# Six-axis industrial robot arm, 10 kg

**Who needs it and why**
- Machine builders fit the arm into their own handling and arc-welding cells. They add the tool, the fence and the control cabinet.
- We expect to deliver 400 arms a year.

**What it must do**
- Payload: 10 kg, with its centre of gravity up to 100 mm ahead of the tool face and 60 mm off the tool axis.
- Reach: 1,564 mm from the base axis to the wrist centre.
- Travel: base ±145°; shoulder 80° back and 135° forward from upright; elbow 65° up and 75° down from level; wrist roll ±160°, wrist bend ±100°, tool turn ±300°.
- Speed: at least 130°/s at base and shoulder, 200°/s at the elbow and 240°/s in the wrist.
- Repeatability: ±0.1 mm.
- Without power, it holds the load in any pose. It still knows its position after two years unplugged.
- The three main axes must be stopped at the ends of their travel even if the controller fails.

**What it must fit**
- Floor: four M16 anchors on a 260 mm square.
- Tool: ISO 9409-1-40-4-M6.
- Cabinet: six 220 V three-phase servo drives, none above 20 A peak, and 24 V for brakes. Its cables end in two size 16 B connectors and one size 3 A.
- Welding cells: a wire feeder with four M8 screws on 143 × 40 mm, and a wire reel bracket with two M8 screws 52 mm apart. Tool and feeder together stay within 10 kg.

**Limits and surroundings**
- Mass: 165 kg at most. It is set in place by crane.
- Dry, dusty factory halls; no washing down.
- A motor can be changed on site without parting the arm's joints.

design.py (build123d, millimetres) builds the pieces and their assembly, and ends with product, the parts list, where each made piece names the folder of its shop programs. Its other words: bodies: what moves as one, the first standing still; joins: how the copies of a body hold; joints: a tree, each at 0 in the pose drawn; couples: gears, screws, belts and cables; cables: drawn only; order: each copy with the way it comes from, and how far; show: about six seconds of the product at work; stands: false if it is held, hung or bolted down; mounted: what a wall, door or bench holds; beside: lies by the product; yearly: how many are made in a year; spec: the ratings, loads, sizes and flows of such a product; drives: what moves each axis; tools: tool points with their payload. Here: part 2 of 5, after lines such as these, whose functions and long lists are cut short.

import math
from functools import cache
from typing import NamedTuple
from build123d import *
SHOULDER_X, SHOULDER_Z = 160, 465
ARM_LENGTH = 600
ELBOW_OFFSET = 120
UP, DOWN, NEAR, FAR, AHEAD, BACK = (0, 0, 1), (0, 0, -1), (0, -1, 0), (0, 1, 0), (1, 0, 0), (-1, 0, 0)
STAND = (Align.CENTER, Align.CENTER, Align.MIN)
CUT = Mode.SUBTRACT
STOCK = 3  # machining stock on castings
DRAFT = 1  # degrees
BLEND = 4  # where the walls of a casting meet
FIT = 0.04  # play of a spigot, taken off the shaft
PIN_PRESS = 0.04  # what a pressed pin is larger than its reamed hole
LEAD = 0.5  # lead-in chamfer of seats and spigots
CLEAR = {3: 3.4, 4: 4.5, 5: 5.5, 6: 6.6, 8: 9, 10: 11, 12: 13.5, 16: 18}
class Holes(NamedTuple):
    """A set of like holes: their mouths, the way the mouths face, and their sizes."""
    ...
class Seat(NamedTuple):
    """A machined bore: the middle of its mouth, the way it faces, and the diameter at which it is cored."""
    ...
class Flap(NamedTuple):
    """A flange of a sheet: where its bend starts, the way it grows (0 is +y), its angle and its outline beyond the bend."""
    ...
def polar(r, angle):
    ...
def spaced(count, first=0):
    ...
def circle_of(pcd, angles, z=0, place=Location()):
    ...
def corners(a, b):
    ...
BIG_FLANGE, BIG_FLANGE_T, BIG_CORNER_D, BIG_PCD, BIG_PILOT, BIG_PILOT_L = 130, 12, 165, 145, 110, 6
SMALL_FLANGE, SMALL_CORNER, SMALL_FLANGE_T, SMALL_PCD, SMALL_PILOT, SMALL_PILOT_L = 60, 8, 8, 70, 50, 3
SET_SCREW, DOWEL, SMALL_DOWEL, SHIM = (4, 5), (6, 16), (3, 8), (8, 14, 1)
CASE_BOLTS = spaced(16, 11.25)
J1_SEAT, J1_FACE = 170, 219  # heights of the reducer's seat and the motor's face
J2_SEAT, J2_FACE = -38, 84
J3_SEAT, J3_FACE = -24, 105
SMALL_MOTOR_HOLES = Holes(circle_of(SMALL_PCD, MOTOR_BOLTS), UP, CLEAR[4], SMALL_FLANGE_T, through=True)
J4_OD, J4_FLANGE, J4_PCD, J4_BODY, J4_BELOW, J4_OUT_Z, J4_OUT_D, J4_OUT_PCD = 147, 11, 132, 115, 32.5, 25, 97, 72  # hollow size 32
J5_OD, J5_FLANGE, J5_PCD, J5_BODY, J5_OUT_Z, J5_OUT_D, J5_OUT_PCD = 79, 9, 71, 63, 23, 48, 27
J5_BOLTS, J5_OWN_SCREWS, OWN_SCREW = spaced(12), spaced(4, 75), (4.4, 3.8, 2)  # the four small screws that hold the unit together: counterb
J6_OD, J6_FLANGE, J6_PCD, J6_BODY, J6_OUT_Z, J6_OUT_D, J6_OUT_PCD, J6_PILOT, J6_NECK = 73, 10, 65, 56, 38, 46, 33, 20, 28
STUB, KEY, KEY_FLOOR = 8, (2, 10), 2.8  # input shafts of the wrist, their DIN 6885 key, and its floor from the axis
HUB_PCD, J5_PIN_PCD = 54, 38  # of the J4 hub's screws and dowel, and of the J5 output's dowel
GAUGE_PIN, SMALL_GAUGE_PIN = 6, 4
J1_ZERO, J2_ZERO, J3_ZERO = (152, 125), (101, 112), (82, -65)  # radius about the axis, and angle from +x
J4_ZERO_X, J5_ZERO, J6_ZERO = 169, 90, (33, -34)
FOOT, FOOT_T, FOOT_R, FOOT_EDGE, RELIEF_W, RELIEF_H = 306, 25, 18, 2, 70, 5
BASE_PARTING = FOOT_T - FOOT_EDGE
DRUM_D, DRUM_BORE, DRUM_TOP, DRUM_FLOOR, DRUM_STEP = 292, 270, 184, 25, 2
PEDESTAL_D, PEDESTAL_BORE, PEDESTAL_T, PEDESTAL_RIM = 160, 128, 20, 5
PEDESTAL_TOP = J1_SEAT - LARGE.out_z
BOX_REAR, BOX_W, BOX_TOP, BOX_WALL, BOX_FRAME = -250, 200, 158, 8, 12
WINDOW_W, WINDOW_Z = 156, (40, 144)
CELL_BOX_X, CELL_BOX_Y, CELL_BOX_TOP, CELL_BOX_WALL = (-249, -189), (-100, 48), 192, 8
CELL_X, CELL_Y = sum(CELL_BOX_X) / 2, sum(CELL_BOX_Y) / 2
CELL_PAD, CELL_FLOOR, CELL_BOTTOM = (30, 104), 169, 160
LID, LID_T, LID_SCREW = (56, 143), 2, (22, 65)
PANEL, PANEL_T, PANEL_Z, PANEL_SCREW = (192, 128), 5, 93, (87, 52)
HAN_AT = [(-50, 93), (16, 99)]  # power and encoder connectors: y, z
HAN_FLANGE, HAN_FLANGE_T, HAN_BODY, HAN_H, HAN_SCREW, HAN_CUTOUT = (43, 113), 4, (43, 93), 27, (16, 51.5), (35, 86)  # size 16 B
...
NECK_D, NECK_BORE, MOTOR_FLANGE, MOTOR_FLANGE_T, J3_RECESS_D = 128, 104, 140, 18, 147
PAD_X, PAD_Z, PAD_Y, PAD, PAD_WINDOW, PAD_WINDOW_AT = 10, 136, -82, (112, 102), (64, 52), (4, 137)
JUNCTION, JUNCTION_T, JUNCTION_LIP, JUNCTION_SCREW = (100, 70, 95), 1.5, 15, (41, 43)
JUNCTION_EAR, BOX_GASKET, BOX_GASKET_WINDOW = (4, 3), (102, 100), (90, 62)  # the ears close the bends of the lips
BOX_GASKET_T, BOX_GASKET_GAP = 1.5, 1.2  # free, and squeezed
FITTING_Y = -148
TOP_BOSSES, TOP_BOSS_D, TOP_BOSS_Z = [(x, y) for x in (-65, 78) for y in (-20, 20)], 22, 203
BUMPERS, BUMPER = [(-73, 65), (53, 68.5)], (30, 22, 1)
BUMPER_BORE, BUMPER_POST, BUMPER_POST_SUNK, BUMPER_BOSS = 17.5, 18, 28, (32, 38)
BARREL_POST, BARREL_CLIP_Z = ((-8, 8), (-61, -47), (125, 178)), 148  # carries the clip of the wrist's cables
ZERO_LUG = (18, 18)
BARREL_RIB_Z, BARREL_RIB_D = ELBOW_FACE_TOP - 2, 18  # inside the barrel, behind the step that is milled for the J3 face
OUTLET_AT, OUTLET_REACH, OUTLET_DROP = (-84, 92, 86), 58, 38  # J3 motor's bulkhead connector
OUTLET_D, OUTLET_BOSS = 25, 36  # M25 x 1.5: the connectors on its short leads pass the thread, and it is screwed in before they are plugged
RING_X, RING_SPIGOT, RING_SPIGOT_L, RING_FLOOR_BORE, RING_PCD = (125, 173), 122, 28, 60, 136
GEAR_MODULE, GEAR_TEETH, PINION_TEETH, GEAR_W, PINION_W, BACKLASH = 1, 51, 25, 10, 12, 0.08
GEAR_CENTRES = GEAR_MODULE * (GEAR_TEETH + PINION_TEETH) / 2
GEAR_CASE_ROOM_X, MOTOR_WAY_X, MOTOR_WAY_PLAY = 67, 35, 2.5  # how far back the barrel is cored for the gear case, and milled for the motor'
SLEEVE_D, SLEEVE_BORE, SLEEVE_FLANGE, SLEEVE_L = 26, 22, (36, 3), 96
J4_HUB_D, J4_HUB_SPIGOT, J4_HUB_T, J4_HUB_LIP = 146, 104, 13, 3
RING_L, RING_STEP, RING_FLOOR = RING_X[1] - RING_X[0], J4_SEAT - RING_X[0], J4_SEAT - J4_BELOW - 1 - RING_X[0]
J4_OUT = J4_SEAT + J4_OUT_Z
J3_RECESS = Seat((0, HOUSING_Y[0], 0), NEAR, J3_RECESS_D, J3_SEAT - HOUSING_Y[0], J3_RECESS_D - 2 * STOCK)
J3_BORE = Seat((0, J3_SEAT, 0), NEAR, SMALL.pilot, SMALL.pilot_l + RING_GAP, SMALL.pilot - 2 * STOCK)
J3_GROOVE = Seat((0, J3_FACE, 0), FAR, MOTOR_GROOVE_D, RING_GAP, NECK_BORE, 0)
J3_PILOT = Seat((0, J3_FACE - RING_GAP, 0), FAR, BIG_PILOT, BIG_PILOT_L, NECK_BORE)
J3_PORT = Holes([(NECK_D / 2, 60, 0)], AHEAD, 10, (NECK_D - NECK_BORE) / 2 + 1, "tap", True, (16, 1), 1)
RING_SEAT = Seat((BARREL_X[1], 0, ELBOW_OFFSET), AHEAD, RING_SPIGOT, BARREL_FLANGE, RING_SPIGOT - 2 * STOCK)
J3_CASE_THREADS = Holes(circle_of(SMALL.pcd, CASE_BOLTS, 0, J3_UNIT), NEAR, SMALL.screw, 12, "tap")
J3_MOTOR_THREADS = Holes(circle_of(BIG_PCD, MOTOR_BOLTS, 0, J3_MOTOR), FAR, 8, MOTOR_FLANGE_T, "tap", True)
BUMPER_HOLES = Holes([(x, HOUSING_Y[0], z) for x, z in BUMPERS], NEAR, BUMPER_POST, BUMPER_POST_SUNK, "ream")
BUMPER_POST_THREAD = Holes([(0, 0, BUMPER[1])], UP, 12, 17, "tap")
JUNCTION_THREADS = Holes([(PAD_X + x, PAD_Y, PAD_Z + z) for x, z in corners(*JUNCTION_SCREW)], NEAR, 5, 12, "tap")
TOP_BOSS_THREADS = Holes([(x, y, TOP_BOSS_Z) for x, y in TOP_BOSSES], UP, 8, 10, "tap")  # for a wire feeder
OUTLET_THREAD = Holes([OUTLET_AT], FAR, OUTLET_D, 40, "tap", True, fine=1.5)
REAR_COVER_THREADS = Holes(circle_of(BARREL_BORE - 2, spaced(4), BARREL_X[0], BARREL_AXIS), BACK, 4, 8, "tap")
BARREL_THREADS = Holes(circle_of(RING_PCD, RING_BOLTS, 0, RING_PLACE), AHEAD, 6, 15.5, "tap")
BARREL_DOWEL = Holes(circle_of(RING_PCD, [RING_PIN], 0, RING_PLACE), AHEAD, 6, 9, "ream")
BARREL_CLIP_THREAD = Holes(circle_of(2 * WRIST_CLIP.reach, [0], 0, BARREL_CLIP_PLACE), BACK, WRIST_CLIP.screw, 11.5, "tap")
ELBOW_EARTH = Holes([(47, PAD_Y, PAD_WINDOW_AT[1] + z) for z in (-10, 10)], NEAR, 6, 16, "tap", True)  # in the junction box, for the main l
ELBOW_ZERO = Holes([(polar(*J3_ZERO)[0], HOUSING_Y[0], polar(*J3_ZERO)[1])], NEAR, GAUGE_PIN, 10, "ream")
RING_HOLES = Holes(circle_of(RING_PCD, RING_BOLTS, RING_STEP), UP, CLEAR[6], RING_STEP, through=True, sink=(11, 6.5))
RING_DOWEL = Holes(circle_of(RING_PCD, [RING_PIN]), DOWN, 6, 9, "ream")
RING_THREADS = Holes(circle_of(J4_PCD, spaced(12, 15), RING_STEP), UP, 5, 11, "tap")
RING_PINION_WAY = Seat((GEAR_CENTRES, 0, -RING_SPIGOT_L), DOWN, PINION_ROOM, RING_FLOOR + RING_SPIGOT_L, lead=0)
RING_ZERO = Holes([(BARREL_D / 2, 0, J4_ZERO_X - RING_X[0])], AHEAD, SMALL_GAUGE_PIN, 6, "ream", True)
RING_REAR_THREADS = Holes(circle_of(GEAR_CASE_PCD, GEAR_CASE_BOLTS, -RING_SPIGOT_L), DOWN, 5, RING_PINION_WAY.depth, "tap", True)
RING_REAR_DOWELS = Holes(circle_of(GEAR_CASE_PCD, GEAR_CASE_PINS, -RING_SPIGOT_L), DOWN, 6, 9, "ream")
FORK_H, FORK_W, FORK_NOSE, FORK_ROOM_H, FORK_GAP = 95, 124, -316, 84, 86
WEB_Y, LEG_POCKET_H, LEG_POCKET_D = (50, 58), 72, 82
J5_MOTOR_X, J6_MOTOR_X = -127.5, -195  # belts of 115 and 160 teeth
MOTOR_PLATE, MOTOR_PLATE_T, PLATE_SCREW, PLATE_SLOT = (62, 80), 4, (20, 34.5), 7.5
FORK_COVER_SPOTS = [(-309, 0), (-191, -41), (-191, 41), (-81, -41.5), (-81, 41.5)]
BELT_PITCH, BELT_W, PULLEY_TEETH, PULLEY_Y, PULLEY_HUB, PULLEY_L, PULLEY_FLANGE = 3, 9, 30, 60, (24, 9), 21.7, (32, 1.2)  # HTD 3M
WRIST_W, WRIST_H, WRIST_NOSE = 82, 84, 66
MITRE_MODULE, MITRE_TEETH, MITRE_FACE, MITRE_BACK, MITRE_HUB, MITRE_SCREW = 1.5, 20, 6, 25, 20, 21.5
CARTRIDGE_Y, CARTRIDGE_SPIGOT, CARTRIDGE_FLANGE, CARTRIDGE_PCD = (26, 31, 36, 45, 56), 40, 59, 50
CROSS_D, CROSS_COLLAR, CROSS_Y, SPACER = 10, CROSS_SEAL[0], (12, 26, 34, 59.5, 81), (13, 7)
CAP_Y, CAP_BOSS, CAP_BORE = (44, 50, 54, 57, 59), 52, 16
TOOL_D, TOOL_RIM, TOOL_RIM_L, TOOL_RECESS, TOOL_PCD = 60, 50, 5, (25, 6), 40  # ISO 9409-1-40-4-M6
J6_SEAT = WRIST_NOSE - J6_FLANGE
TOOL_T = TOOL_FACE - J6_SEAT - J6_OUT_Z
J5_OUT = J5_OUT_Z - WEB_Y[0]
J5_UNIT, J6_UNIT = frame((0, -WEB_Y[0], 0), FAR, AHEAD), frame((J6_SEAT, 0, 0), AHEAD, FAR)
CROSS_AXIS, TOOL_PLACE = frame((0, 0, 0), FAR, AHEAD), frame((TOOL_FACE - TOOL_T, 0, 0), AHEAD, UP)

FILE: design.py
LEG_BORES = [Seat((0, way * WEB_Y[0], 0), (0, way, 0), J5_BODY, WEB_Y[0] - FORK_GAP / 2 + 1, J5_BODY - 2 * STOCK) for way in (-1, 1)]
J5_THREADS = Holes(circle_of(J5_PCD, J5_BOLTS, 0, J5_UNIT), NEAR, 4, WEB_Y[0] - FORK_GAP / 2, "tap", True)
CAP_THREADS = Holes(circle_of(J5_PCD, spaced(6), WEB_Y[0], CROSS_AXIS), FAR, 4, WEB_Y[0] - FORK_GAP / 2, "tap", True)
NEAR_WEB_THREADS = Holes([(J5_MOTOR_X + x, -WEB_Y[1], z) for x, z in corners(*PLATE_SCREW)], NEAR, 4, WEB_Y[1] - WEB_Y[0], "tap", True)
FAR_WEB_THREADS = Holes([(J6_MOTOR_X + x, WEB_Y[1], z) for x, z in corners(*PLATE_SCREW)], FAR, 4, WEB_Y[1] - WEB_Y[0], "tap", True)
NEAR_COVER_THREADS = Holes([(x, -FORK_W / 2, z) for x, z in FORK_COVER_SPOTS], NEAR, 4, 6, "tap")
FAR_COVER_THREADS = Holes([(x, FORK_W / 2, z) for x, z in FORK_COVER_SPOTS], FAR, 4, 6, "tap")
WRIST_RECESS = Seat((0, -WRIST_W / 2, 0), NEAR, J5_BODY + 3, WRIST_W / 2 + J5_OUT - 3)
WRIST_PILOT = Seat((0, J5_OUT - 3, 0), NEAR, J5_OUT_D, 3)
CARTRIDGE_RECESS = Seat((0, WRIST_W / 2, 0), FAR, CARTRIDGE_FLANGE + 2, WRIST_W / 2 - CARTRIDGE_Y[1])
GEAR_ROOM = Seat((0, CARTRIDGE_Y[1], 0), FAR, CARTRIDGE_SPIGOT, CARTRIDGE_Y[1] - J5_OUT - 9)
J6_RECESS = Seat((WRIST_NOSE, 0, 0), AHEAD, J6_OD, J6_FLANGE)
J6_WAY = Seat((J6_SEAT, 0, 0), AHEAD, 34, J6_SEAT - 9)
WRIST_HOLES = Holes(circle_of(J5_OUT_PCD, spaced(6, 30), J5_OUT + 9, CROSS_AXIS), FAR, CLEAR[5], 9, through=True, sink=(9.5, 5))
CARTRIDGE_THREADS = Holes(circle_of(CARTRIDGE_PCD, spaced(4, 45), CARTRIDGE_Y[1], CROSS_AXIS), FAR, 4, 9, "tap")
J6_THREADS = Holes(circle_of(J6_PCD, spaced(8, 22.5), 0, J6_UNIT), AHEAD, 4, 9, "tap")
WRIST_DOWEL = Holes(circle_of(J5_PIN_PCD, [180], J5_OUT, CROSS_AXIS), NEAR, SMALL_DOWEL[0], 4.5, "ream")
WRIST_PORTS = Holes([(9, y, -WRIST_H / 2) for y in (-10, 14)], DOWN, 10, 29, "tap", True, fine=1)
WRIST_J5_ZERO = Holes(circle_of(J5_PCD, [J5_ZERO], WRIST_W / 2, CROSS_AXIS), FAR, SMALL_GAUGE_PIN, 6, "ream")
WRIST_J6_ZERO = Holes([(WRIST_NOSE, *J6_ZERO)], AHEAD, SMALL_GAUGE_PIN, 6, "ream")
CARTRIDGE_HOLES = Holes(circle_of(CARTRIDGE_PCD, spaced(4, 45), CARTRIDGE_Y[2]), UP, CLEAR[4], CARTRIDGE_Y[2] - CARTRIDGE_Y[1], through=True)
CAP_HOLES = Holes(circle_of(J5_PCD, spaced(6), CAP_Y[2]), UP, CLEAR[4], CAP_Y[2] - CAP_Y[1], through=True)
CAP_ZERO = CAP_HOLES._replace(spots=circle_of(J5_PCD, [J5_ZERO], CAP_Y[2]))
CROSS_THREAD = Holes([(0, 0, CROSS_Y[4])], UP, 4, 9.5, "tap")
PLATE_PILOT = Seat((0, 0, 0), DOWN, SMALL_PILOT, MOTOR_PLATE_T)
PLATE_THREADS = Holes(SMALL_MOTOR_HOLES.spots, DOWN, 4, MOTOR_PLATE_T, "tap", True)
TOOL_HOLES = Holes(circle_of(J6_OUT_PCD, spaced(8, 22.5), TOOL_T), UP, CLEAR[3], TOOL_T, through=True, sink=(6, 4))
TOOL_THREADS = Holes(circle_of(TOOL_PCD, spaced(4, 45), TOOL_T), UP, 6, TOOL_T, "tap", True)
TOOL_DOWEL = Holes(circle_of(TOOL_PCD, [0], TOOL_T), UP, 6, 6, "ream")
TOOL_CLOCK = Holes(circle_of(J6_OUT_PCD, [180], TOOL_T), UP, SMALL_DOWEL[0], TOOL_T, "ream", True)
MITRE_THREAD = Holes([(MITRE_HUB / 2, 0, MITRE_SCREW)], AHEAD, 4, (MITRE_HUB - STUB) / 2 + 1, "tap", True)

# ---------------------------------------------------------------- service covers, each with its underside on z = 0
SHELL_T, FOAM_T = 2, 2  # the covers' wall, and their self-adhesive gaskets of closed-cell foam, which the screws squeeze by a third
HOOD_DRAFT, HOOD_TOP_R, HOOD_FOOT_R, FORM_PLATE = 5, 8, 4, (30, 10)  # inside the two formed covers; their tools' base plate: margin, thickness
FORK_COVER, FORK_HOOD = (-315.5, 47, 94), (-300, 32, 64, 27)  # from, to, width; the hood over belt and pulleys has a height too
BAY_COVER = [(133, 205, 5), (133, 250, 3), (80, 318, 3), (33, 320, 6), (3, 349, 5), (-50.5, 349, 6), (-50.5, 367, 4), (-62, 367, 5), (-96, 320, 5), (-96, 205, 5)]  # it passes under the rear stop's lip
BAY_HOOD = (-60, 85, 58, 24)  # over the conduit's fitting, along its axis; the cover's edge cuts it open
BAY_HOOD_PLACE = Pos(*CONDUIT_AT) * Rot(0, 0, CONDUIT_RISE)
REAR_COVER_BORE = 133  # of its gasket
FORK_COVER_HOLES = Holes([(x, z, SHELL_T) for x, z in FORK_COVER_SPOTS], UP, CLEAR[4], SHELL_T, through=True)
BAY_COVER_HOLES = Holes([(x, z, SHELL_T) for x, z in BAY_SCREWS], UP, CLEAR[5], SHELL_T, through=True)
REAR_COVER_HOLES = Holes([(y, z - ELBOW_OFFSET, SHELL_T) for _, y, z in REAR_COVER_THREADS.spots], UP, CLEAR[4], SHELL_T, through=True)


def case_holes(unit):
    return Holes(circle_of(unit.pcd, CASE_BOLTS, unit.flange), UP, CLEAR[unit.screw], unit.flange, through=True)


def pulley_thread(shaft):
    return Holes([(PULLEY_HUB[0] / 2, 0, PULLEY_HUB[1] / 2)], AHEAD, 4, (PULLEY_HUB[0] - shaft) / 2 + 1, "tap", True)


def belt_teeth(centres):
    return round(2 * centres / BELT_PITCH) + PULLEY_TEETH


# ---------------------------------------------------------------- features that several pieces use
def level(z):
    return Plane.XY.offset(z)


def side(y):
    """Sketch in x and z; a positive extrusion runs toward -y."""
    return Plane.XZ.offset(-y)


def across(x):
    """Sketch in y and z; a positive extrusion runs toward +x."""
    return Plane.YZ.offset(x)


def outline(points):
    """A polygon of (x, y, corner radius)."""
    with BuildSketch() as shape:
        Polygon(*[p[:2] for p in points], align=None)
        for x, y, radius in points:
            if radius:
                fillet(shape.vertices().sort_by_distance((x, y, 0))[0], radius)
    return shape.sketch


def turned(points, axis=Axis.Z):
    """A solid of revolution through (radius, place along the axis), each with a corner radius if it has one."""
    plane = Plane(axis.position, z_dir=axis.direction)
    profile = outline([(*p, 0)[:3] for p in points])
    return Solid.revolve((plane.location * Plane.XZ.location * profile).face(), 360, axis)


def block(x, y, z):
    """A box between two limits on each axis."""
    return Solid.make_box(x[1] - x[0], y[1] - y[0], z[1] - z[0], Plane((x[0], y[0], z[0])))


def rod(at, way, d, length):
    return Solid.make_cylinder(d / 2, length, Plane(at, z_dir=way))


def sector(radii, span, heights):
    """Part of a ring about z, between two radii, two angles and two heights."""
    section = Plane.XZ.rotated((0, 0, span[0])) * Pos(sum(radii) / 2, sum(heights) / 2) * Face.make_rect(radii[1] - radii[0], heights[1] - heights[0])
    return Solid.revolve(section, span[1] - span[0], Axis.Z)


def drill(*sets):
    """Cuts sets of holes into the part that is being built. Threads are plain, at their major diameter."""
    cutters = []
    for holes in sets:
        steps = [*([holes.sink] if holes.sink else []), (holes.d, holes.depth), *([(holes.core, holes.drilled)] if holes.drilled > holes.depth else [])]
        tops = [0, *(depth for _, depth in steps)]
        hole = turned([(0, 0), *[(d / 2, -z) for (d, depth), top in zip(steps, tops) for z in (top, depth)], (0, -tops[-1])])
        cutters += [Plane(p, z_dir=holes.out).location * hole for p in holes.spots]
    add(cutters, mode=CUT)


def bore(*seats):
    """Cuts seats, each with its lead-in, into the part that is being built. The cut takes the stock above the mouth too."""
    for seat in seats:
        r = seat.d / 2
        mouth = [(r, -seat.lead), (r + seat.lead, 0), (r, 0)] if seat.lead else []
        add(turned([(0, -seat.depth), (r, -seat.depth), *mouth, (r, STOCK + 1), (0, STOCK + 1)], Axis(seat.at, seat.out)), mode=CUT)


def core_of(seat):
    """What the core leaves of a seat in the casting."""
    return rod(Vector(seat.at) + Vector(seat.out) * 2 * STOCK, -Vector(seat.out), seat.cored, seat.depth + STOCK)


def posts(holes, length):
    """Cast posts under a set of threads, with stock on their ends."""
    return [rod(Vector(p) + Vector(holes.out) * STOCK, -Vector(holes.out), 14, length + STOCK) for p in holes.spots]


def keyway(z):
    """The room of a key in one of the wrist's shafts, which lies along z."""
    with BuildPart() as room:
        with BuildSketch(across(KEY_FLOOR)):
            with Locations((0, z)):
                SlotOverall(KEY[1], KEY[0], rotation=90)
        extrude(amount=KEY[0])
    return room.part


def hub_keyway(width, top, length):
    """DIN 6885, right through a hub."""
    return block((0, top + 0.3), (-width / 2, width / 2), (0, length))


def folded(flat, flaps, t, radius, place=Location()):
    """A sheet of thickness t on z = 0 with its flanges bent up (or down, for a negative angle)."""
    with BuildPart() as sheet:
        extrude(place * flat, amount=t, dir=Plane(place).z_dir)
        for flap in flaps:
            root = place * Pos(*flap.at) * Rot(0, 0, flap.turn)
            pivot = t + radius if flap.angle > 0 else -radius
            hinge = Axis((root * Pos(0, 0, pivot)).position, Plane(root).x_dir * math.copysign(1, flap.angle))
            for edge in flap.outline.edges().filter_by(Axis.X).group_by(Axis.Y)[0]:
                add(Solid.revolve(root * Face.extrude(edge, (0, 0, t)), abs(flap.angle), hinge))
            add(folded(flap.outline, flap.flaps, t, radius, root * Pos(0, 0, pivot) * Rot(flap.angle, 0, 0) * Pos(0, 0, -pivot)))
    return sheet.part


def spur_teeth(teeth):
    """The outline of an involute spur gear of 20 degrees, with a tooth on +x."""
    pitch = GEAR_MODULE * teeth / 2
    base, root, tip = pitch * math.cos(math.radians(20)), pitch - 1.25 * GEAR_MODULE, pitch + GEAR_MODULE

    def half(r):
        roll = math.acos(min(base / r, 1))
        return math.degrees((math.pi * GEAR_MODULE / 2 - BACKLASH) / (2 * pitch) + 0.0149 - math.tan(roll) + roll)

    foot = pitch - GEAR_MODULE
    with BuildSketch() as gear:
        with BuildLine():
            for a in spaced(teeth):
                for way in (-1, 1):
                    ThreePointArc(*[polar(r, a + way * half(r)) for r in (foot, pitch, tip)])
                Line(polar(tip, a - half(tip)), polar(tip, a + half(tip)))
                ThreePointArc(polar(foot, a + half(foot)), polar(root, a + 180 / teeth), polar(foot, a + 360 / teeth - half(foot)))
        make_face()
    return gear.sketch


# ---------------------------------------------------------------- base
@cache
def base_casting():
    rear, (x0, x1), (y0, y1) = BOX_REAR - STOCK - 2, CELL_BOX_X, CELL_BOX_Y
    ceiling, head = PEDESTAL_TOP - PEDESTAL_T - 2, CELL_BOX_TOP + STOCK  # the drum is cast tall, to stand on for the first cut
    with BuildPart() as foot:
        for rise, taper in ((-BASE_PARTING - STOCK, 2 * DRAFT), (FOOT_EDGE, 35)):
            with BuildSketch(level(BASE_PARTING)):
                RectangleRounded(FOOT, FOOT, FOOT_R)
            extrude(amount=rise, taper=taper)
        for plane in (side(0), across(0)):  # the foot bears on its four corners
            extrude(plane * outline([(-RELIEF_W / 2 - 2, -RELIEF_H, 0), (-RELIEF_W / 2, RELIEF_H, 3), (RELIEF_W / 2, RELIEF_H, 3), (RELIEF_W / 2 + 2, -RELIEF_H, 0)]), amount=FOOT, both=True, mode=CUT)
    with BuildPart() as box:
        with BuildSketch(level(BASE_PARTING)):
            with Locations(((rear - 90) / 2, 0)):
                Rectangle(-90 - rear, BOX_W)
        extrude(amount=BOX_TOP - BASE_PARTING, taper=DRAFT)
        fillet(box.edges().filter_by(Axis.X).group_by(Axis.Z)[-1], 5)
        with BuildSketch(level(BASE_PARTING)):  # battery box, flush with the near side
            with Locations((CELL_X, CELL_Y)):
                Rectangle(x1 - x0, y1 - y0)
        extrude(amount=head - BASE_PARTING, taper=DRAFT)
    with BuildPart() as room:  # the ring that the harness loops in, and the way to it from the connectors
        add(turned([(PEDESTAL_D / 2, DRUM_FLOOR, 6), (DRUM_BORE / 2, DRUM_FLOOR, 6), (DRUM_BORE / 2, head + 1), (0, head + 1), (0, PEDESTAL_SEAT.at[2] + STOCK), (PEDESTAL_D / 2, PEDESTAL_SEAT.at[2] + STOCK, 3)]))
        with BuildSketch(level(BASE_PARTING + BOX_WALL)):
            with Locations(((BOX_REAR + BOX_FRAME - 100) / 2, 0)):
                RectangleRounded(-100 - BOX_REAR - BOX_FRAME, BOX_W - 2 * BOX_WALL - 2, 4)
            Circle(DRUM_D / 2 - 1, mode=CUT)
            with Locations((-130, 0)):
                Rectangle(60, 140)
        extrude(amount=BOX_TOP - BASE_PARTING - 2 * BOX_WALL)
        with BuildSketch(across(rear - 1)):
            with Locations((0, sum(WINDOW_Z) / 2)):
                RectangleRounded(WINDOW_W, WINDOW_Z[1] - WINDOW_Z[0], 8)
        extrude(amount=25)
        add(rod(STOP_PIN_HOLE.spots[0], DOWN, *STOP_BOSS), mode=CUT)
        ledge = Plane.XZ.rotated((0, 0, LEDGE_SPAN[0])) * outline([(LEDGE_R, LEDGE_Z[0], 2), (DRUM_D / 2 - 3, LEDGE_Z[0], 0), (DRUM_D / 2 - 3, BOX_TOP, 0), (DRUM_BORE / 2, BOX_TOP, 0), (DRUM_BORE / 2, LEDGE_Z[1], 0), (LEDGE_R, LEDGE_Z[1], 2)])
        revolve(ledge.faces(), Axis.Z, LEDGE_SPAN[1] - LEDGE_SPAN[0], mode=CUT)
        (x, y, z), (length, width) = EARTH_AT, EARTH_BOSS  # boss of the earth screw
        add(block((x, x + length), (y - width / 2, y + width / 2), (BASE_PARTING, z)) + rod(EARTH_AT, AHEAD, width, length), mode=CUT)
    with BuildPart() as base:
        add(turned([(0, BASE_PARTING), (DRUM_D / 2, BASE_PARTING), (DRUM_D / 2 - 3, head), (0, head)]))
        add(box.part)
        fillet(base.edges(Select.NEW), BLEND)
        r = DRUM_D / 2 - 2.5 - DRUM_STEP  # the drum steps in, level with the box's top
        add(turned([(r - 0.8, head + 1), (r, BOX_TOP + 1.5), (r + 1.5, BOX_TOP), (r + 10, BOX_TOP), (r + 10, head + 1)]), mode=CUT)
        add(turned([(0, FOOT_T - 1), (DRUM_D / 2 + 4, FOOT_T - 1), (DRUM_D / 2 - 1, FOOT_T + 4), (0, FOOT_T + 4)]))
        add(foot.part)
        with BuildSketch(level(BASE_PARTING)):  # rib of J1's gauge hole
            with PolarLocations(J1_ZERO[0] - 6, 1, J1_ZERO[1]):
                SlotCenterToCenter(12, ZERO_RIB_W)
        extrude(amount=ZERO_RIB_TOP - BASE_PARTING, taper=DRAFT)
        add(room.part, mode=CUT)
        add(turned([(0, -STOCK - 1), (PEDESTAL_BORE / 2 + 3, -STOCK - 1), (PEDESTAL_BORE / 2, ceiling, 5), (0, ceiling)]), mode=CUT)
        with BuildSketch(level(RELIEF_H)):  # rib round the grease way
            with Locations((0, GREASE_WAY_Y + 4)):
                SlotCenterToCenter(8, 20, rotation=90)
        extrude(amount=ceiling + 1 - RELIEF_H)
        with BuildSketch(level(CELL_BOTTOM)):  # battery pocket, with a boss in two corners
            with Locations((CELL_X, CELL_Y)):
                RectangleRounded(x1 - x0 - 2 * CELL_BOX_WALL, y1 - y0 - 2 * CELL_BOX_WALL, 4)
                with Locations(*LID_SPOTS):
                    Circle(7, mode=CUT)
        extrude(amount=CELL_BOX_TOP, mode=CUT)
        with Locations((CELL_X, CELL_Y, CELL_BOTTOM)):
            Box(*CELL_PAD, CELL_FLOOR + STOCK - CELL_BOTTOM, align=STAND)
    return base.part

def make_base():
    with BuildPart() as base:
        add(base_casting())
        split(bisect_by=level(0), keep=Keep.TOP)
        split(bisect_by=across(BOX_REAR), keep=Keep.TOP)
        add(rod((0, 0, DRUM_TOP), UP, DRUM_D + 4, 20), mode=CUT)
        add(rod(PEDESTAL_SEAT.at, UP, PEDESTAL_D + 4, 10), mode=CUT)
        add(block((CELL_BOX_X[0] - 2, CELL_BOX_X[1] + 2), (-BOX_W, BOX_W), (CELL_BOX_TOP, CELL_BOX_TOP + 10)), mode=CUT)
        with Locations((CELL_X, CELL_Y, CELL_FLOOR)):
            Box(CELL_PAD[0] + 2, CELL_PAD[1] + 2, 10, align=STAND, mode=CUT)
        bore(PEDESTAL_SEAT)
        with BuildSketch(level(PEDESTAL_TOP)):  # leads the grease from the middle of the J1 output
            with Locations((0, GREASE_WAY_Y / 2)):
                SlotCenterToCenter(GREASE_WAY_Y, GREASE_GROOVE[0], rotation=90)
        extrude(amount=-GREASE_GROOVE[1], mode=CUT)
        y, width, ends = GREASE_FLAT
        with BuildSketch():  # seat of the grease plug
            with Locations((0, y + ends / 2)):
                SlotCenterToCenter(width, ends)
        extrude(amount=FOOT_T + 1, mode=CUT)
        drill(FLOOR_HOLES, DRAINS, PEDESTAL_HOLES, PEDESTAL_DOWEL, GREASE_DROP, FOOT_PORT, PANEL_THREADS, LID_THREADS, BOARD_THREADS, PACK_THREADS, CELL_WAY, STOP_PIN_HOLE, EARTH_THREAD, TRUNK_CLIP_THREAD, BASE_ZERO)
        drill(GREASE_RUN, STOP_PIN_VENT, LEDGE_THREADS)
    return base.part


def shoe_flat():
    start, end = LEDGE_SPAN
    width, middle = SHOE_OUT - LEDGE_R, (SHOE_OUT + LEDGE_R) / 2
    with BuildSketch() as arc:
        with BuildLine():
            for r in (LEDGE_R, SHOE_OUT):
                CenterArc((0, 0), r, start, end - start)
            for angle in LEDGE_SPAN:
                Line(polar(LEDGE_R, angle), polar(SHOE_OUT, angle))
        make_face()
    with BuildSketch() as nose:
        Rectangle(width, SHOE_NOSE[1], align=(Align.CENTER, Align.MIN))
    return arc.sketch, [Flap(polar(middle, angle), turn, -SHOE_NOSE[0], nose.sketch) for angle, turn in ((start, start + 180), (end, end))]


def make_ledge_shoe():
    with BuildPart() as shoe:
        add(folded(*shoe_flat(), SHOE_T, SHOE_T))
        drill(SHOE_HOLES)
    return shoe.part


def liner_windows():
    """With their angles counted from the seam."""
    return [([(a - LINER_SEAM) % 360 for a in span], heights) for span, heights in LINER_WINDOWS]


def make_drum_liner():  # the ledge passes through it, and keeps it from turning or creeping
    r = DRUM_BORE / 2
    with BuildPart() as liner:
        add(sector((r - LINER_T, r), (0, 360 - LINER_PLAY), LINER_Z))
        for span, heights in liner_windows():
            add(sector((r - 2 * LINER_T, r + LINER_T), span, heights), mode=CUT)
    return liner.part


def stop_pin_profile():
    r, length = (STOP_PIN[0] + PIN_PRESS) / 2, STOP_PIN[1]
    return [(r - LEAD, 0), (r, 2), (r, length - 1), (r - 1, length)], []


def make_stop_pin():
    with BuildPart() as pin:
        add(lathe_work(stop_pin_profile()))
        drill(STOP_PIN_THREAD)
    return pin.part


def make_stop_sleeve():  # drawn free; it is stretched over the pin
    with BuildPart() as sleeve:
        Cylinder(STOP_SLEEVE[0] / 2, STOP_PIN[1] - STOP_PIN_SUNK, align=STAND)
        Hole(STOP_SLEEVE[1] / 2)
    return sleeve.part


def panel_flat():
    with BuildSketch() as panel:
        RectangleRounded(*PANEL, 4)
        with Locations(*[(y, z - PANEL_Z) for y, z in HAN_AT]):
            RectangleRounded(*HAN_CUTOUT, 3, mode=CUT)
        with Locations((SIGNAL_AT[0], SIGNAL_AT[1] - PANEL_Z)):
            Circle(SIGNAL_CUTOUT / 2, mode=CUT)
        with Locations(*corners(*PANEL_SCREW)):
            Circle(CLEAR[5] / 2, mode=CUT)
    return panel.sketch


def make_connector_plate():
    with BuildPart() as panel:
        extrude(panel_flat(), amount=PANEL_T)
        drill(HAN_THREADS, SIGNAL_THREADS)
    return panel.part


def lid_flat():
    with BuildSketch() as lid:
        RectangleRounded(*LID, 5)
        with Locations(*LID_SPOTS):
            Circle(CLEAR[4] / 2, mode=CUT)
    return lid.sketch


def make_battery_lid():
    with BuildPart() as lid:
        extrude(lid_flat(), amount=LID_T)
    return lid.part


def make_battery_board():  # keeps the six encoders counting while the cabinet is off
    with BuildPart() as board:
        with BuildSketch():
            Rectangle(*BOARD)
            with Locations(*corners(*BOARD_SCREW)):
                Circle(1.6, mode=CUT)
        extrude(amount=BOARD_T)
    return board.part


# ---------------------------------------------------------------- turret
def shoulder_plate(points, y):
    """A side plate of the turret, which wraps the shoulder barrel."""
    with BuildPart() as plate:
        with BuildSketch(side(y[1])):
            add(outline(points))
            with Locations((SHOULDER_X, SHOULDER_Z)):
                Circle(SHOULDER_D / 2)
        extrude(amount=y[1] - y[0])
        fillet(plate.faces().sort_by(lambda face: abs(face.center().Y))[-1].edges(), PLATE_EDGE)
    return plate.part


@cache
def turret_casting():
    r, face = DISC_D / 2, BAY_FACE - STOCK
    footprint = rod((0, 0, DISC_LOW), UP, DISC_D, 500) + block((-100, 300), (face, FAR_PLATE[1]), (DISC_LOW, 700))
    with BuildPart() as near_cheek:  # the cable bay, running out into the disc's rim behind
        extrude(side(NEAR_PLATE[1]) * outline(BAY_REAR), amount=NEAR_PLATE[1] - face)
        add(rod((0, 0, DISC_LOW), UP, DISC_D, 500), mode=Mode.INTERSECT)
        extrude(side(NEAR_PLATE[1]) * outline(BAY_OUTLINE), amount=NEAR_PLATE[1] - face)
    with BuildPart() as bay:
        extrude(side(NEAR_PLATE[0]) * outline(BAY_ROOM), amount=NEAR_PLATE[0] - BAY_FACE - BAY_LIP)
        add(rod((0, 0, DISC_LOW), UP, DISC_D - 2 * BAY_WALL, 500) + block((BAY_WINDOW[0][0] - 2, 300), (face, 0), (DISC_LOW, 700)), mode=Mode.INTERSECT)
        extrude(side(BAY_FACE + BAY_LIP + 1) * outline(BAY_WINDOW), amount=BAY_LIP + 10)
        with BuildSketch(Plane(BRACKET_PLACE).offset(BRACKET_Y - CONDUIT_Y - 27)):  # notch for the conduit
            Rectangle(FITTING_D + 8, 130, align=(Align.CENTER, Align.MIN))
        extrude(amount=60)
        add(rod((REAR_STOP_X, face, ROOF - 9), FAR, 22, 30), mode=CUT)
        add([rod((x, face - 10, z), FAR, BAY_BOSS_D, BAY_LIP + STOCK + 10) for x, z in BAY_SCREWS[:2]], mode=CUT)  # bosses in the window's lower corners
    with BuildPart() as turret:
        add(turned([(0, J1_SEAT - STOCK), (J1_BOSS_D / 2, J1_SEAT - STOCK), (J1_BOSS_D / 2, DISC_UNDER, 5), (r - SKIRT, DISC_UNDER, 5), (r - SKIRT, DISC_LOW, 2), (r, DISC_LOW, 2), (r, DISC_TOP, 3), (0, DISC_TOP)]))
        with BuildSketch(level(DISC_TOP - 1)):  # pad of the J1 motor
            Rectangle(J1_PAD, J1_PAD)
            Circle(BIG_CORNER_D / 2 + 0.5, mode=Mode.INTERSECT)
            with Locations(J1_PORT.spots[0][:2]):
                Circle(8.5)
        extrude(amount=J1_FACE + STOCK - DISC_TOP + 1)
        with BuildSketch(level(DOG_LOW)):  # dog of the J1 stop
            Circle(r - 1)
            Circle(DOG_IN, mode=CUT)
            Rectangle(2 * r, DOG_W, align=(Align.MIN, Align.CENTER), mode=Mode.INTERSECT)
        extrude(amount=DISC_UNDER - DOG_LOW + 1)
        add(shoulder_plate(NEAR_OUTLINE, NEAR_PLATE) & footprint)
        add(shoulder_plate(FAR_OUTLINE, FAR_PLATE) & footprint)
        add(extrude(side(FAR_PLATE[0]) * outline(CHEEK_RIM), amount=FAR_PLATE[0] - FAR_CHEEK_Y, mode=Mode.PRIVATE))
        add(near_cheek.part)
        with BuildSketch(side(FAR_PLATE[0])):  # shoulder barrel, with a flat behind and a wall down to the disc
            add(outline(FRONT_WALL))
            with Locations((SHOULDER_X, SHOULDER_Z)):
                Circle(SHOULDER_D / 2)
        extrude(amount=FAR_PLATE[0] - NEAR_PLATE[1])
        fillet(turret.edges(Select.NEW), BLEND)
        x, y = SHOULDER_FLAT
        extrude(side(y) * outline([(x, 412, 4), (90, 412, 0), (90, 540, 0), (x, 514, 20)]), amount=y - NEAR_PLATE[1])
        add(block((0, x), (NEAR_PLATE[1], y), (400, 540)), mode=CUT)
        x, y, z = FRONT_STOP_AT
        with BuildSketch(side(y + 24)):  # lug of the front stop
            with Locations((x - 6, z)):
                RectangleRounded(FRONT_STOP[0] + 6, FRONT_STOP[1], 4)
        extrude(amount=24 + STOCK)
        add(block((BAY_OUTLINE[-1][0] - 4, FRONT_STOP_HEEL + STOCK), (y - FRONT_STOP[2], y), (z - FRONT_STOP[1] / 2, z + FRONT_STOP[1] / 2)))
        add(bay.part, mode=CUT)
        with BuildSketch(level(DISC_UNDER - 10)):
            with BuildLine(mode=Mode.PRIVATE):
                arc = CenterArc((0, 0), HARNESS_WAY_R, HARNESS_WAY_SPAN[0], HARNESS_WAY_SPAN[1] - HARNESS_WAY_SPAN[0])
            SlotArc(arc, HARNESS_WAY_W)
        extrude(amount=HARNESS_WAY_TOP - DISC_UNDER + 10, mode=CUT)
        for holes in (SADDLE_THREADS, BRACKET_THREADS):  # in the bay
            add(posts(holes, NEAR_PLATE[0] + 2 - holes.spots[0][1]))
        add(posts(TURRET_EARTH, 5))
        r, height = EYE_BOSS[0] / 2, EYE_BOSS[1]
        add([Pos(spot) * turned([(0, -height), (r, -height, 8), (r, 0), (0, 0)]) for spot in EYE_THREADS.spots])
        add(rod((0, STOP_R, DISC_TOP + 1), DOWN, STOP_ACCESS_D, DISC_TOP - DISC_LOW), mode=CUT)
        add(rod((BRANCH_WAY[0], NEAR_PLATE[0] - 1, BRANCH_WAY[1]), FAR, BRANCH_WAY_D, 18), mode=CUT)
        add(core_of(J1_BORE), mode=CUT)
        add(rod((0, 0, J1_SEAT), UP, J1_PILOT.cored, 60), mode=CUT)
        for seat in (J2_RECESS, J2_BORE, J2_MOTOR_RECESS):
            add(core_of(seat), mode=CUT)
        y0, y1 = SHOULDER_ROOM  # grease chamber round the input gear
        add(turned([(0, J2_SEAT), (68, J2_SEAT), (68, y0), (SHOULDER_BORE / 2, y0, 8), (SHOULDER_BORE / 2, y1, 8), (J2_PILOT.cored / 2, y1), (J2_PILOT.cored / 2, FAR_PLATE[1]), (0, FAR_PLATE[1])], Axis((SHOULDER_X, 0, SHOULDER_Z), FAR)), mode=CUT)
    return turret.part


def make_turret():
    with BuildPart() as turret:
        add(turret_casting())
        split(bisect_by=side(BAY_FACE), keep=Keep.BOTTOM)
        add(rod((0, 0, J1_SEAT), DOWN, J1_BOSS_D + 4, 10), mode=CUT)
        with BuildSketch(level(J1_FACE)):
            RectangleRounded(*J1_PAD_CUT)
            with Locations(J1_PORT_CUT):
                Circle(J1_PAD_CUT[2])
        extrude(amount=6, mode=CUT)
        x, y, z = FRONT_STOP_AT
        add(block((FRONT_STOP_HEEL, x + 40), (BAY_FACE, y), (z - 30, z + 30)), mode=CUT)
        for holes in (SADDLE_THREADS, BRACKET_THREADS, TURRET_EARTH):
            for spot in holes.spots:
                add(rod(spot, holes.out, 16, 10), mode=CUT)
        bore(J1_BORE, J1_PILOT, J1_GROOVE, J2_RECESS, J2_BORE, J2_MOTOR_RECESS, J2_GROOVE, J2_PILOT)
        drill(J1_CASE_THREADS, J1_MOTOR_THREADS, J2_CASE_THREADS, J2_MOTOR_THREADS, BAY_COVER_THREADS, SADDLE_THREADS, BRACKET_THREADS, REAR_STOP_THREAD, FRONT_STOP_THREADS, CHEEK_HOLES, FIXTURE_THREADS)
        drill(J1_PORT_WAY, STRAP_HOLES, TURRET_EARTH, TURRET_J1_ZERO, TURRET_J2_ZERO)
        drill(J1_PORT, J2_PORT, EYE_THREADS)
    return turret.part


def make_rear_stop():  # lies on the bay's roof, with a lip over its face
    with BuildPart() as stop:
        with BuildSketch(level(-REAR_STOP_L)):
            with Locations((0, REAR_STOP_T - REAR_STOP_BAR[1] / 2)):
                RectangleRounded(*REAR_STOP_BAR, STOP_EDGE)
        extrude(amount=REAR_STOP_L + REAR_STOP_LIP)
        add(block((-REAR_STOP_BAR[0], REAR_STOP_BAR[0]), (-REAR_STOP_BAR[1], 0), (-REAR_STOP_L, 0)), mode=CUT)
        drill(REAR_STOP_HOLE)
    return stop.part


def make_front_stop():
    with BuildPart() as stop:
        with BuildSketch():
            RectangleRounded(*FRONT_STOP[:2], STOP_EDGE)
        extrude(amount=FRONT_STOP[2])
        drill(FRONT_STOP_HOLES)
    return stop.part


def bracket_flat():
    """The plate that is screwed into the bay, and the flange that takes the conduit's fitting. Its hole is slotted, so that it goes on over the finished loom."""
    root, reach, half = -2 * BRACKET_T, BRACKET_Y - CONDUIT_Y - 2 * BRACKET_T, BRACKET_W / 2
    with BuildSketch() as plate:
        add(outline([(half, root, 0), (-half, root, 0), (-53, -12, 3), (-43, -37, 3), (4, -33, 3), (half, -15, 3)]))
        with Locations(*BRACKET_SPOTS):
            Circle(CLEAR[5] / 2, mode=CUT)
    with BuildSketch() as flange:
        add(outline([(-half, 0, 0), (half, 0, 0), (half, reach + half, half - 2), (-half, reach + half, half - 2)]))
        with Locations((0, reach)):
            Circle(FITTING_THREAD / 2 + 0.25, mode=CUT)
            Rectangle(BUNDLE_D + 1, BRACKET_W, align=(Align.CENTER, Align.MIN), mode=CUT)
    return plate.sketch, [Flap((0, root), 0, 90, flange.sketch)]


def make_harness_bracket():
    return folded(*bracket_flat(), BRACKET_T, BRACKET_T)


# ---------------------------------------------------------------- lower arm
def clip_pads(more=0):
    with BuildSketch() as pads:
        with Locations((0, CLIP_PAD_Z)):
            SlotOverall(CLIP_PAD[0] + more, CLIP_PAD[1] + more)
        with Locations(ARM_EARTH.spots[0][::2]):
            Circle((CLIP_PAD[1] + more) / 2)
    return pads.sketch


@cache
def arm_casting():
    lean = math.tan(math.radians(DRAFT))
    with BuildSketch() as face:
        Circle(HUB_D / 2)
        Rectangle(TOP_D, ARM_LENGTH, align=(Align.CENTER, Align.MIN))
        fillet([v for v in face.vertices() if abs(abs(v.X) - TOP_D / 2) < 0.1 and v.Y < HUB_D], HUB_BLEND)
        with Locations((0, ARM_LENGTH)):
            Circle(TOP_D / 2)
    with BuildPart() as arm:
        extrude(side(-50) * face.sketch, amount=200)
        extrude(across(0) * outline([*ARM_OUTER, (0, 680, 0), (0, -110, 0)]), amount=HUB_D, both=True, mode=Mode.INTERSECT)
        fillet([e for e in arm.edges() if e.bounding_box().max.Y < -110 and len([f for f in arm.faces() if f.bounding_box().max.Y > -51 and any(e.is_same(k) for k in f.edges())]) == 1], ARM_EDGE)
        with Locations(side(TOP_FACE + STOCK + 2) * Pos(0, ARM_LENGTH)):  # skirt over the J3 reducer
            Cylinder(TOP_SKIRT_D / 2, TOP_SKIRT_T + STOCK + 2, align=STAND)
        behind = across(0) * outline([*ARM_INNER, (0, -110, 0), (0, 680, 0)])
        for way in (-1, 1):  # the inner face is drafted from the middle
            add(Solid.extrude(behind.face(), (way * HUB_D, -lean * HUB_D, 0)), mode=CUT)
        with BuildPart(mode=Mode.PRIVATE) as channel:
            with BuildSketch(side(-60)):
                with Locations((0, -110)):
                    Rectangle(CHANNEL_W, ARM_LENGTH + 110, align=(Align.CENTER, Align.MIN))
                with Locations((0, ARM_LENGTH)):
                    Circle(TOP_POCKET_D / 2)
                for x, _, z in COVER_THREADS.spots:  # posts for the cover
                    with Locations((math.copysign(CHANNEL_W / 2, x), z)):
                        SlotCenterToCenter(CHANNEL_W - 2 * COVER_SCREW_X, COVER_POST_W, mode=CUT)
            extrude(amount=200)
            extrude(across(0) * outline(CHANNEL_FLOOR), amount=HUB_D, both=True, mode=Mode.INTERSECT)
        add(channel.part, mode=CUT)
        with BuildSketch(side(LOW_SEAT + 3)):  # pads under the two discs
            Circle(HUB_D / 2 - 3)
            Rectangle(LOW_PAD_W, HUB_D - 12, mode=Mode.INTERSECT)
        extrude(amount=3 + STOCK)
        add(rod((0, TOP_SEAT + 3, ARM_LENGTH), NEAR, TOP_PAD_D, 3 + STOCK))
        extrude(across(0) * outline(ARM_ROOM), amount=ARM_ROOM_W / 2, both=True, mode=CUT)
        with BuildSketch(side(-168)):  # windows that carry the core
            with Locations(*[(0, z) for z in CORE_WINDOWS]):
                Circle(CORE_WINDOW_D / 2)
        extrude(amount=25, mode=CUT)
        with BuildSketch(side(ARM_ROOM[0][0] - 2)):  # pads of the conduit's clip and the earth screw
            add(clip_pads())
        extrude(amount=ARM_ROOM[0][0] - 2 - CLIP_PAD_Y + STOCK)
    return arm.part


def strike_run():
    """The middle line of the notch that J3's front bumper enters, in x and z: in from the flank, and down along the face."""
    along, out = Vector(polar((STRIKE[0] - STRIKE[1]) / 2, 90 + STRIKE_LEAN)), Vector(polar(STRIKE[1], 45))
    return [tuple(Vector(STRIKE_AT) + step)[:2] for step in (along + out, along, -along)]


def strike_notch():
    run = strike_run()
    with BuildSketch() as notch:
        for start, end in zip(run, run[1:]):
            SlotCenterPoint((Vector(start) + Vector(end)) / 2, end, STRIKE[1])
    return notch.sketch


def make_lower_arm():
    with BuildPart() as arm:
        add(arm_casting())
        add(block((-HUB_D, HUB_D), (HUB_FACE, HUB_FACE + 10), (-HUB_D, HUB_D)), mode=CUT)
        add(block((-HUB_D, HUB_D), (TOP_FACE, TOP_FACE + 10), (ARM_LENGTH - 120, ARM_LENGTH + 120)), mode=CUT)
        add(block((-LOW_PAD_W / 2 - 1, LOW_PAD_W / 2 + 1), (LOW_SEAT - 5, LOW_SEAT), (-HUB_D, HUB_D / 2 - 4)), mode=CUT)
        add(rod((0, TOP_SEAT, ARM_LENGTH), NEAR, TOP_PAD_D + 2, 5), mode=CUT)
        with BuildSketch(side(CLIP_PAD_Y)):
            add(clip_pads(2))
        extrude(amount=5, mode=CUT)
        with BuildSketch(side(TOP_FACE)):
            add(strike_notch())
        extrude(amount=TOP_FACE - STRIKE_Y, mode=CUT)
        bore(HUB_SEAT, TOP_HUB_SEAT)
        drill(HUB_HOLES, TOP_HUB_HOLES, HUB_DOWEL, TOP_HUB_DOWEL, HUB_PORT, TOP_HUB_PORT, COVER_THREADS, CONDUIT_CLIP_THREADS, ARM_EARTH, ARM_J2_ZERO, ARM_J3_ZERO)
    return arm.part

def cover_flat():
    """The cover of the conduit's channel, with a pair of ears bent in at each end."""
    half, middle, length = COVER_W / 2, sum(FOLDS) / 2, FOLDS[1] - FOLDS[0]
    with BuildSketch() as plate:
        Rectangle(COVER_W, length)
        with Locations((0, -length / 2), (0, length / 2)):
            Circle(NOTCH_R, mode=CUT)
        with Locations(*[(x, z - middle) for x, _, z in COVER_THREADS.spots]):
            Circle(CLEAR[5] / 2, mode=CUT)
    flaps = []
    for way, (reach, angle) in zip((-1, 1), EARS):
        with BuildSketch() as ears:
            add(outline([(NOTCH_R, 0, 0), (half, 0, 0), (half - 3, reach, EAR_R - 1), (half - 3 - 2 * EAR_R + 2, reach, EAR_R - 1)]))
            mirror(about=Plane.YZ)
        flaps.append(Flap((0, way * length / 2), 90 - 90 * way, -angle, ears.sketch))
    return plate.sketch, flaps


def make_arm_cover():
    return folded(*cover_flat(), COVER_T, COVER_T)


def shoulder_disc_outline():
    with BuildSketch() as disc:
        Circle(SHOULDER_DISC[0] / 2)
        Rectangle(SHOULDER_DISC[0] + 2, SHOULDER_DISC[1], mode=Mode.INTERSECT)
        fillet(disc.vertices().filter_by(lambda v: abs(v.Y) > 1), 4)
    return disc.sketch


def make_shoulder_disc():
    with BuildPart() as disc:
        extrude(shoulder_disc_outline(), amount=DISC_T)
        drill(SHOULDER_DISC_HOLES, SHOULDER_DISC_PORT)
    return disc.part


def make_elbow_disc():
    with BuildPart() as disc:
        Cylinder(ELBOW_DISC_D / 2, DISC_T, align=STAND)
        drill(ELBOW_DISC_HOLES, ELBOW_DISC_PORT)
    return disc.part


# ---------------------------------------------------------------- elbow
@cache
def elbow_casting():
    (x0, x1), (y0, y1), r = BARREL_X, HOUSING_Y, HOUSING_D / 2
    barrel_axis = Axis((0, 0, ELBOW_OFFSET), AHEAD)
    with BuildPart() as housing:  # round the J3 reducer, and out to its motor
        with BuildSketch(side(y1)):
            Circle(r)
            Polygon(polar(r, 186), (r, 0), (r, HOUSING_TOP), (HOUSING_REAR, HOUSING_TOP), align=None)
        extrude(amount=y1 - y0 + STOCK)
        fillet(housing.faces().sort_by(Axis.Y)[-1].edges(), 6)
        add(turned([(0, y1 - 1), (NECK_D / 2 + 5, y1 - 1), (NECK_D / 2, y1 + 3, 6), (NECK_D / 2, J3_FACE), (0, J3_FACE)], Axis.Y))
        with BuildSketch(side(J3_FACE + STOCK)):
            RectangleRounded(MOTOR_FLANGE, MOTOR_FLANGE, 14)
        extrude(amount=MOTOR_FLANGE_T + STOCK)
    with BuildPart() as room:
        add(turned([(0, x0 - 10), (BARREL_BORE / 2, x0 - 10), (BARREL_BORE / 2, x1 - BARREL_FLANGE, 2), (RING_SEAT.cored / 2, x1 - BARREL_FLANGE), (RING_SEAT.cored / 2, x1 + 10), (0, x1 + 10)], barrel_axis))
        with BuildSketch(across(x1 - BARREL_FLANGE - 1)):  # the gear case's ear passes here
            with Locations((0, ELBOW_OFFSET)):
                Circle(BARREL_BORE / 2 - 0.5)
                Rectangle(BARREL_BORE, SMALL_FLANGE + 8, align=(Align.MIN, Align.CENTER), mode=Mode.INTERSECT)
        extrude(amount=BARREL_FLANGE + 10)
        add(housing.part, mode=CUT)
        add(rod((GEAR_CASE_ROOM_X, 0, ELBOW_OFFSET), AHEAD, BARREL_BORE, r + 2 - GEAR_CASE_ROOM_X))
        add(rod((x0 - 20, y0, BARREL_RIB_Z), AHEAD, BARREL_RIB_D, x1 - x0 + 20), mode=CUT)
        add(block((PAD_X - PAD[0] / 2, PAD_X + PAD[0] / 2), (PAD_Y, y0 + 3), (HOUSING_TOP - 5, PAD_Z - JUNCTION_SCREW[1] + 8)), mode=CUT)
        for spot in REAR_COVER_THREADS.spots:
            add(rod(Vector(spot) - Vector(20, 0, 0), AHEAD, 11, 56), mode=CUT)
        for x, y in TOP_BOSSES:
            add(rod((x, y, TOP_BOSS_Z), DOWN, TOP_BOSS_D - 4, 19), mode=CUT)
        with BuildSketch(side(-50)):
            with Locations(PAD_WINDOW_AT):
                RectangleRounded(*PAD_WINDOW, 10)
        extrude(amount=50)
        add(block(*BARREL_POST), mode=CUT)
        add(rod(BUMPER_HOLES.spots[1], FAR, *BUMPER_BOSS), mode=CUT)
    with BuildPart() as pad:
        with BuildSketch(side(-35)):
            with Locations((PAD_X, PAD_Z)):
                RectangleRounded(*PAD, 8)
        extrude(amount=-35 - PAD_Y + STOCK)
    with BuildPart() as elbow:
        add(turned([(0, x0 - STOCK - 2), (BARREL_D / 2, x0 - STOCK), (BARREL_D / 2, x1 + STOCK), (0, x1 + STOCK + 2)], barrel_axis))
        add(housing.part)
        fillet(elbow.edges(Select.NEW), BLEND)
        add(pad.part)
        fillet(elbow.edges(Select.NEW), BLEND + 1)
        extrude(side(0) * outline([(r - 8, 0, 0), (r + 32, 48, 0), (r - 8, 48, 0)]), amount=8, both=True)
        fillet(elbow.edges(Select.NEW), BLEND - 1)
        add([rod((x, y, TOP_BOSS_Z + STOCK), DOWN, TOP_BOSS_D, 16) for x, y in TOP_BOSSES])
        fillet(elbow.edges(Select.NEW), BLEND - 1)
        add(rod(Vector(OUTLET_AT) + Vector(0, STOCK, 0), NEAR, OUTLET_BOSS - 1, 40))
        add(rod(Vector(ELBOW_ZERO.spots[0]) - Vector(0, STOCK, 0), FAR, ZERO_LUG[0], ZERO_LUG[1] + STOCK))
        add(room.part, mode=CUT)
        add(core_of(J3_RECESS), mode=CUT)
        add(core_of(J3_BORE), mode=CUT)
        add(turned([(0, J3_SEAT), (NECK_BORE / 2, J3_SEAT), (NECK_BORE / 2, 7), (r - 11, 7, 6), (r - 11, y1 - 9, 6), (NECK_BORE / 2, y1 - 9, 4), (NECK_BORE / 2, J3_FACE + 10), (0, J3_FACE + 10)], Axis.Y), mode=CUT)
    return elbow.part


def motor_way():
    """The room that is milled into the barrel for the gear case's ear and the J4 motor's flange, in y and z."""
    with BuildSketch() as room:
        with Locations((GEAR_CENTRES, ELBOW_OFFSET)):
            RectangleRounded(SMALL_FLANGE + 2 * MOTOR_WAY_PLAY, SMALL_FLANGE + 2 * MOTOR_WAY_PLAY, SMALL_CORNER + MOTOR_WAY_PLAY)
    return room.sketch


def make_elbow_housing():
    with BuildPart() as elbow:
        add(elbow_casting())
        split(bisect_by=across(BARREL_X[0]), keep=Keep.TOP)
        split(bisect_by=across(BARREL_X[1]), keep=Keep.BOTTOM)
        split(bisect_by=side(PAD_Y), keep=Keep.BOTTOM)
        split(bisect_by=side(J3_FACE), keep=Keep.TOP)
        split(bisect_by=level(TOP_BOSS_Z), keep=Keep.BOTTOM)
        add(block((-200, 200), (PAD_Y, HOUSING_Y[0]), (-100, ELBOW_FACE_TOP)), mode=CUT)
        add(rod(OUTLET_AT, FAR, OUTLET_BOSS, 10), mode=CUT)
        bore(J3_RECESS, J3_BORE, J3_GROOVE, J3_PILOT, RING_SEAT)
        extrude(across(MOTOR_WAY_X) * motor_way(), amount=BARREL_X[1] - MOTOR_WAY_X, mode=CUT)
        drill(J3_CASE_THREADS, J3_MOTOR_THREADS, J3_PORT, BUMPER_HOLES, JUNCTION_THREADS, TOP_BOSS_THREADS, OUTLET_THREAD, REAR_COVER_THREADS, BARREL_THREADS, BARREL_DOWEL)
        drill(BARREL_CLIP_THREAD, ELBOW_EARTH, ELBOW_ZERO)
    return elbow.part


def make_bumper():  # drawn free
    with BuildPart() as bumper:
        Cylinder(BUMPER[0] / 2, BUMPER[1], align=STAND)
        chamfer(bumper.edges().filter_by(GeomType.CIRCLE).sort_by(Axis.Z)[-1], BUMPER[2])
        Hole(BUMPER_BORE / 2)
    return bumper.part


def bumper_post_profile():
    """The housing's face is z = 0. It is drilled right through, which vents its hole."""
    r, b, low, top = (BUMPER_POST + PIN_PRESS) / 2, BUMPER_POST_THREAD.core / 2, -BUMPER_POST_SUNK, BUMPER[1]
    return [(r - LEAD, low), (r, low + 2), (r, top - LEAD), (r - LEAD, top)], [(b, low), (b, top)]


def make_bumper_post():
    with BuildPart() as post:
        add(lathe_work(bumper_post_profile()))
        drill(BUMPER_POST_THREAD)
    return post.part


def junction_flat():
    """The box's outer face with its two ends."""
    t, (w, h, depth), (ear, ear_l) = JUNCTION_T, JUNCTION, JUNCTION_EAR
    with BuildSketch() as face:
        Rectangle(w - 4 * t, h)
    with BuildSketch() as end:
        edge = [(h / 2, 0, 0), (h / 2, depth - 2 * t - ear_l - ear, 0), (h / 2 + ear, depth - 2 * t - ear_l, 0), (h / 2 + ear, depth - 2 * t, 0)]
        add(outline([*edge, *[(-x, y, r) for x, y, r in edge[::-1]]]))
    return face.sketch, [Flap((way * (w / 2 - 2 * t), 0), -90 * way, 90, end.sketch) for way in (1, -1)]


def make_junction_box():
    return folded(*junction_flat(), JUNCTION_T, JUNCTION_T)


def box_plate_flat(gland):
    """The box's roof, or its floor with the hole for the conduit's fitting, and the lip by which it is screwed on."""
    # Both are let in between the box's ends and TIG welded tight all along, since the brake can't close so deep a box
    t, (w, h, depth) = JUNCTION_T, JUNCTION
    half, root = w / 2 - t, depth - 2 * t
    with BuildSketch() as plate:
        add(outline([(-half, t, t), (half, t, t), (half, root, 0), (-half, root, 0)]))
        if gland:
            with Locations((0, FITTING_Y - PAD_Y + BOX_GASKET_GAP + depth)):
                Circle(FITTING_THREAD / 2 + 0.25, mode=CUT)
    with BuildSketch() as lip:
        add(outline([(-half, 0, 0), (half, 0, 0), (half, JUNCTION_LIP - t, 3), (-half, JUNCTION_LIP - t, 3)]))
        with Locations(*[(x, JUNCTION_SCREW[1] - h / 2 - t) for x in (-JUNCTION_SCREW[0], JUNCTION_SCREW[0])]):
            Circle(CLEAR[5] / 2, mode=CUT)
    return plate.sketch, [Flap((0, root), 0, -90, lip.sketch)]


def make_gland_plate():
    return folded(*box_plate_flat(True), JUNCTION_T, JUNCTION_T)


def make_roof_plate():
    return folded(*box_plate_flat(False), JUNCTION_T, JUNCTION_T)


def box_gasket_flat():
    with BuildSketch() as gasket:
        RectangleRounded(*BOX_GASKET, 5)
        RectangleRounded(*BOX_GASKET_WINDOW, 4, mode=CUT)
        with Locations(*corners(*JUNCTION_SCREW)):
            Circle(CLEAR[5] / 2, mode=CUT)
    return gasket.sketch


def make_box_gasket():
    with BuildPart() as gasket:
        extrude(box_gasket_flat(), amount=BOX_GASKET_T)
    return gasket.part


def ring_profile():
    """Outside and inside of the J4 ring, from its rear: radius, z."""
    r, s, body, recess = BARREL_D / 2, (RING_SPIGOT - FIT) / 2, J4_BODY / 2, (J4_OD + 1) / 2
    outside = [(s - LEAD, -RING_SPIGOT_L), (s, LEAD - RING_SPIGOT_L), (s, 0), (r - LEAD, 0), (r, LEAD), (r, RING_L - 1), (r - 1, RING_L)]
    inside = [(RING_FLOOR_BORE / 2, -RING_SPIGOT_L), (RING_FLOOR_BORE / 2, RING_FLOOR), (body, RING_FLOOR), (body, RING_STEP - LEAD), (body + LEAD, RING_STEP), (recess, RING_STEP), (recess, RING_L - LEAD), (recess + LEAD, RING_L)]
    return outside, inside


def lathe_work(profile):
    outside, inside = profile
    return turned([*outside, *(inside[::-1] or [(0, outside[-1][1]), (0, outside[0][1])])])


def make_j4_ring():
    with BuildPart() as ring:
        add(lathe_work(ring_profile()))
        bore(RING_PINION_WAY)
        drill(RING_HOLES, RING_DOWEL, RING_THREADS, RING_REAR_THREADS, RING_REAR_DOWELS, RING_ZERO)
    return ring.part


def j4_hub_profile():
    """From the reducer's output, whose face is z = 0, to the tube's floor."""
    r, s, pilot, rim = J4_HUB_D / 2, (J4_HUB_SPIGOT - FIT) / 2, J4_OUT_D / 2, RING_X[1] - J4_OUT
    way, pocket, floor = SLEEVE_D / 2, SLEEVE_FLANGE[0] / 2 + 0.2, J4_HUB_T - SLEEVE_FLANGE[1]
    outside = [(r, -J4_HUB_LIP), (r, rim - LEAD), (r - LEAD, rim), (s, rim), (s, J4_HUB_T - LEAD), (s - LEAD, J4_HUB_T)]
    inside = [(pilot + LEAD, -J4_HUB_LIP), (pilot, LEAD - J4_HUB_LIP), (pilot, 0), (way, 0), (way, floor - LEAD), (way + LEAD, floor), (pocket, floor), (pocket, J4_HUB_T)]
    return outside, inside
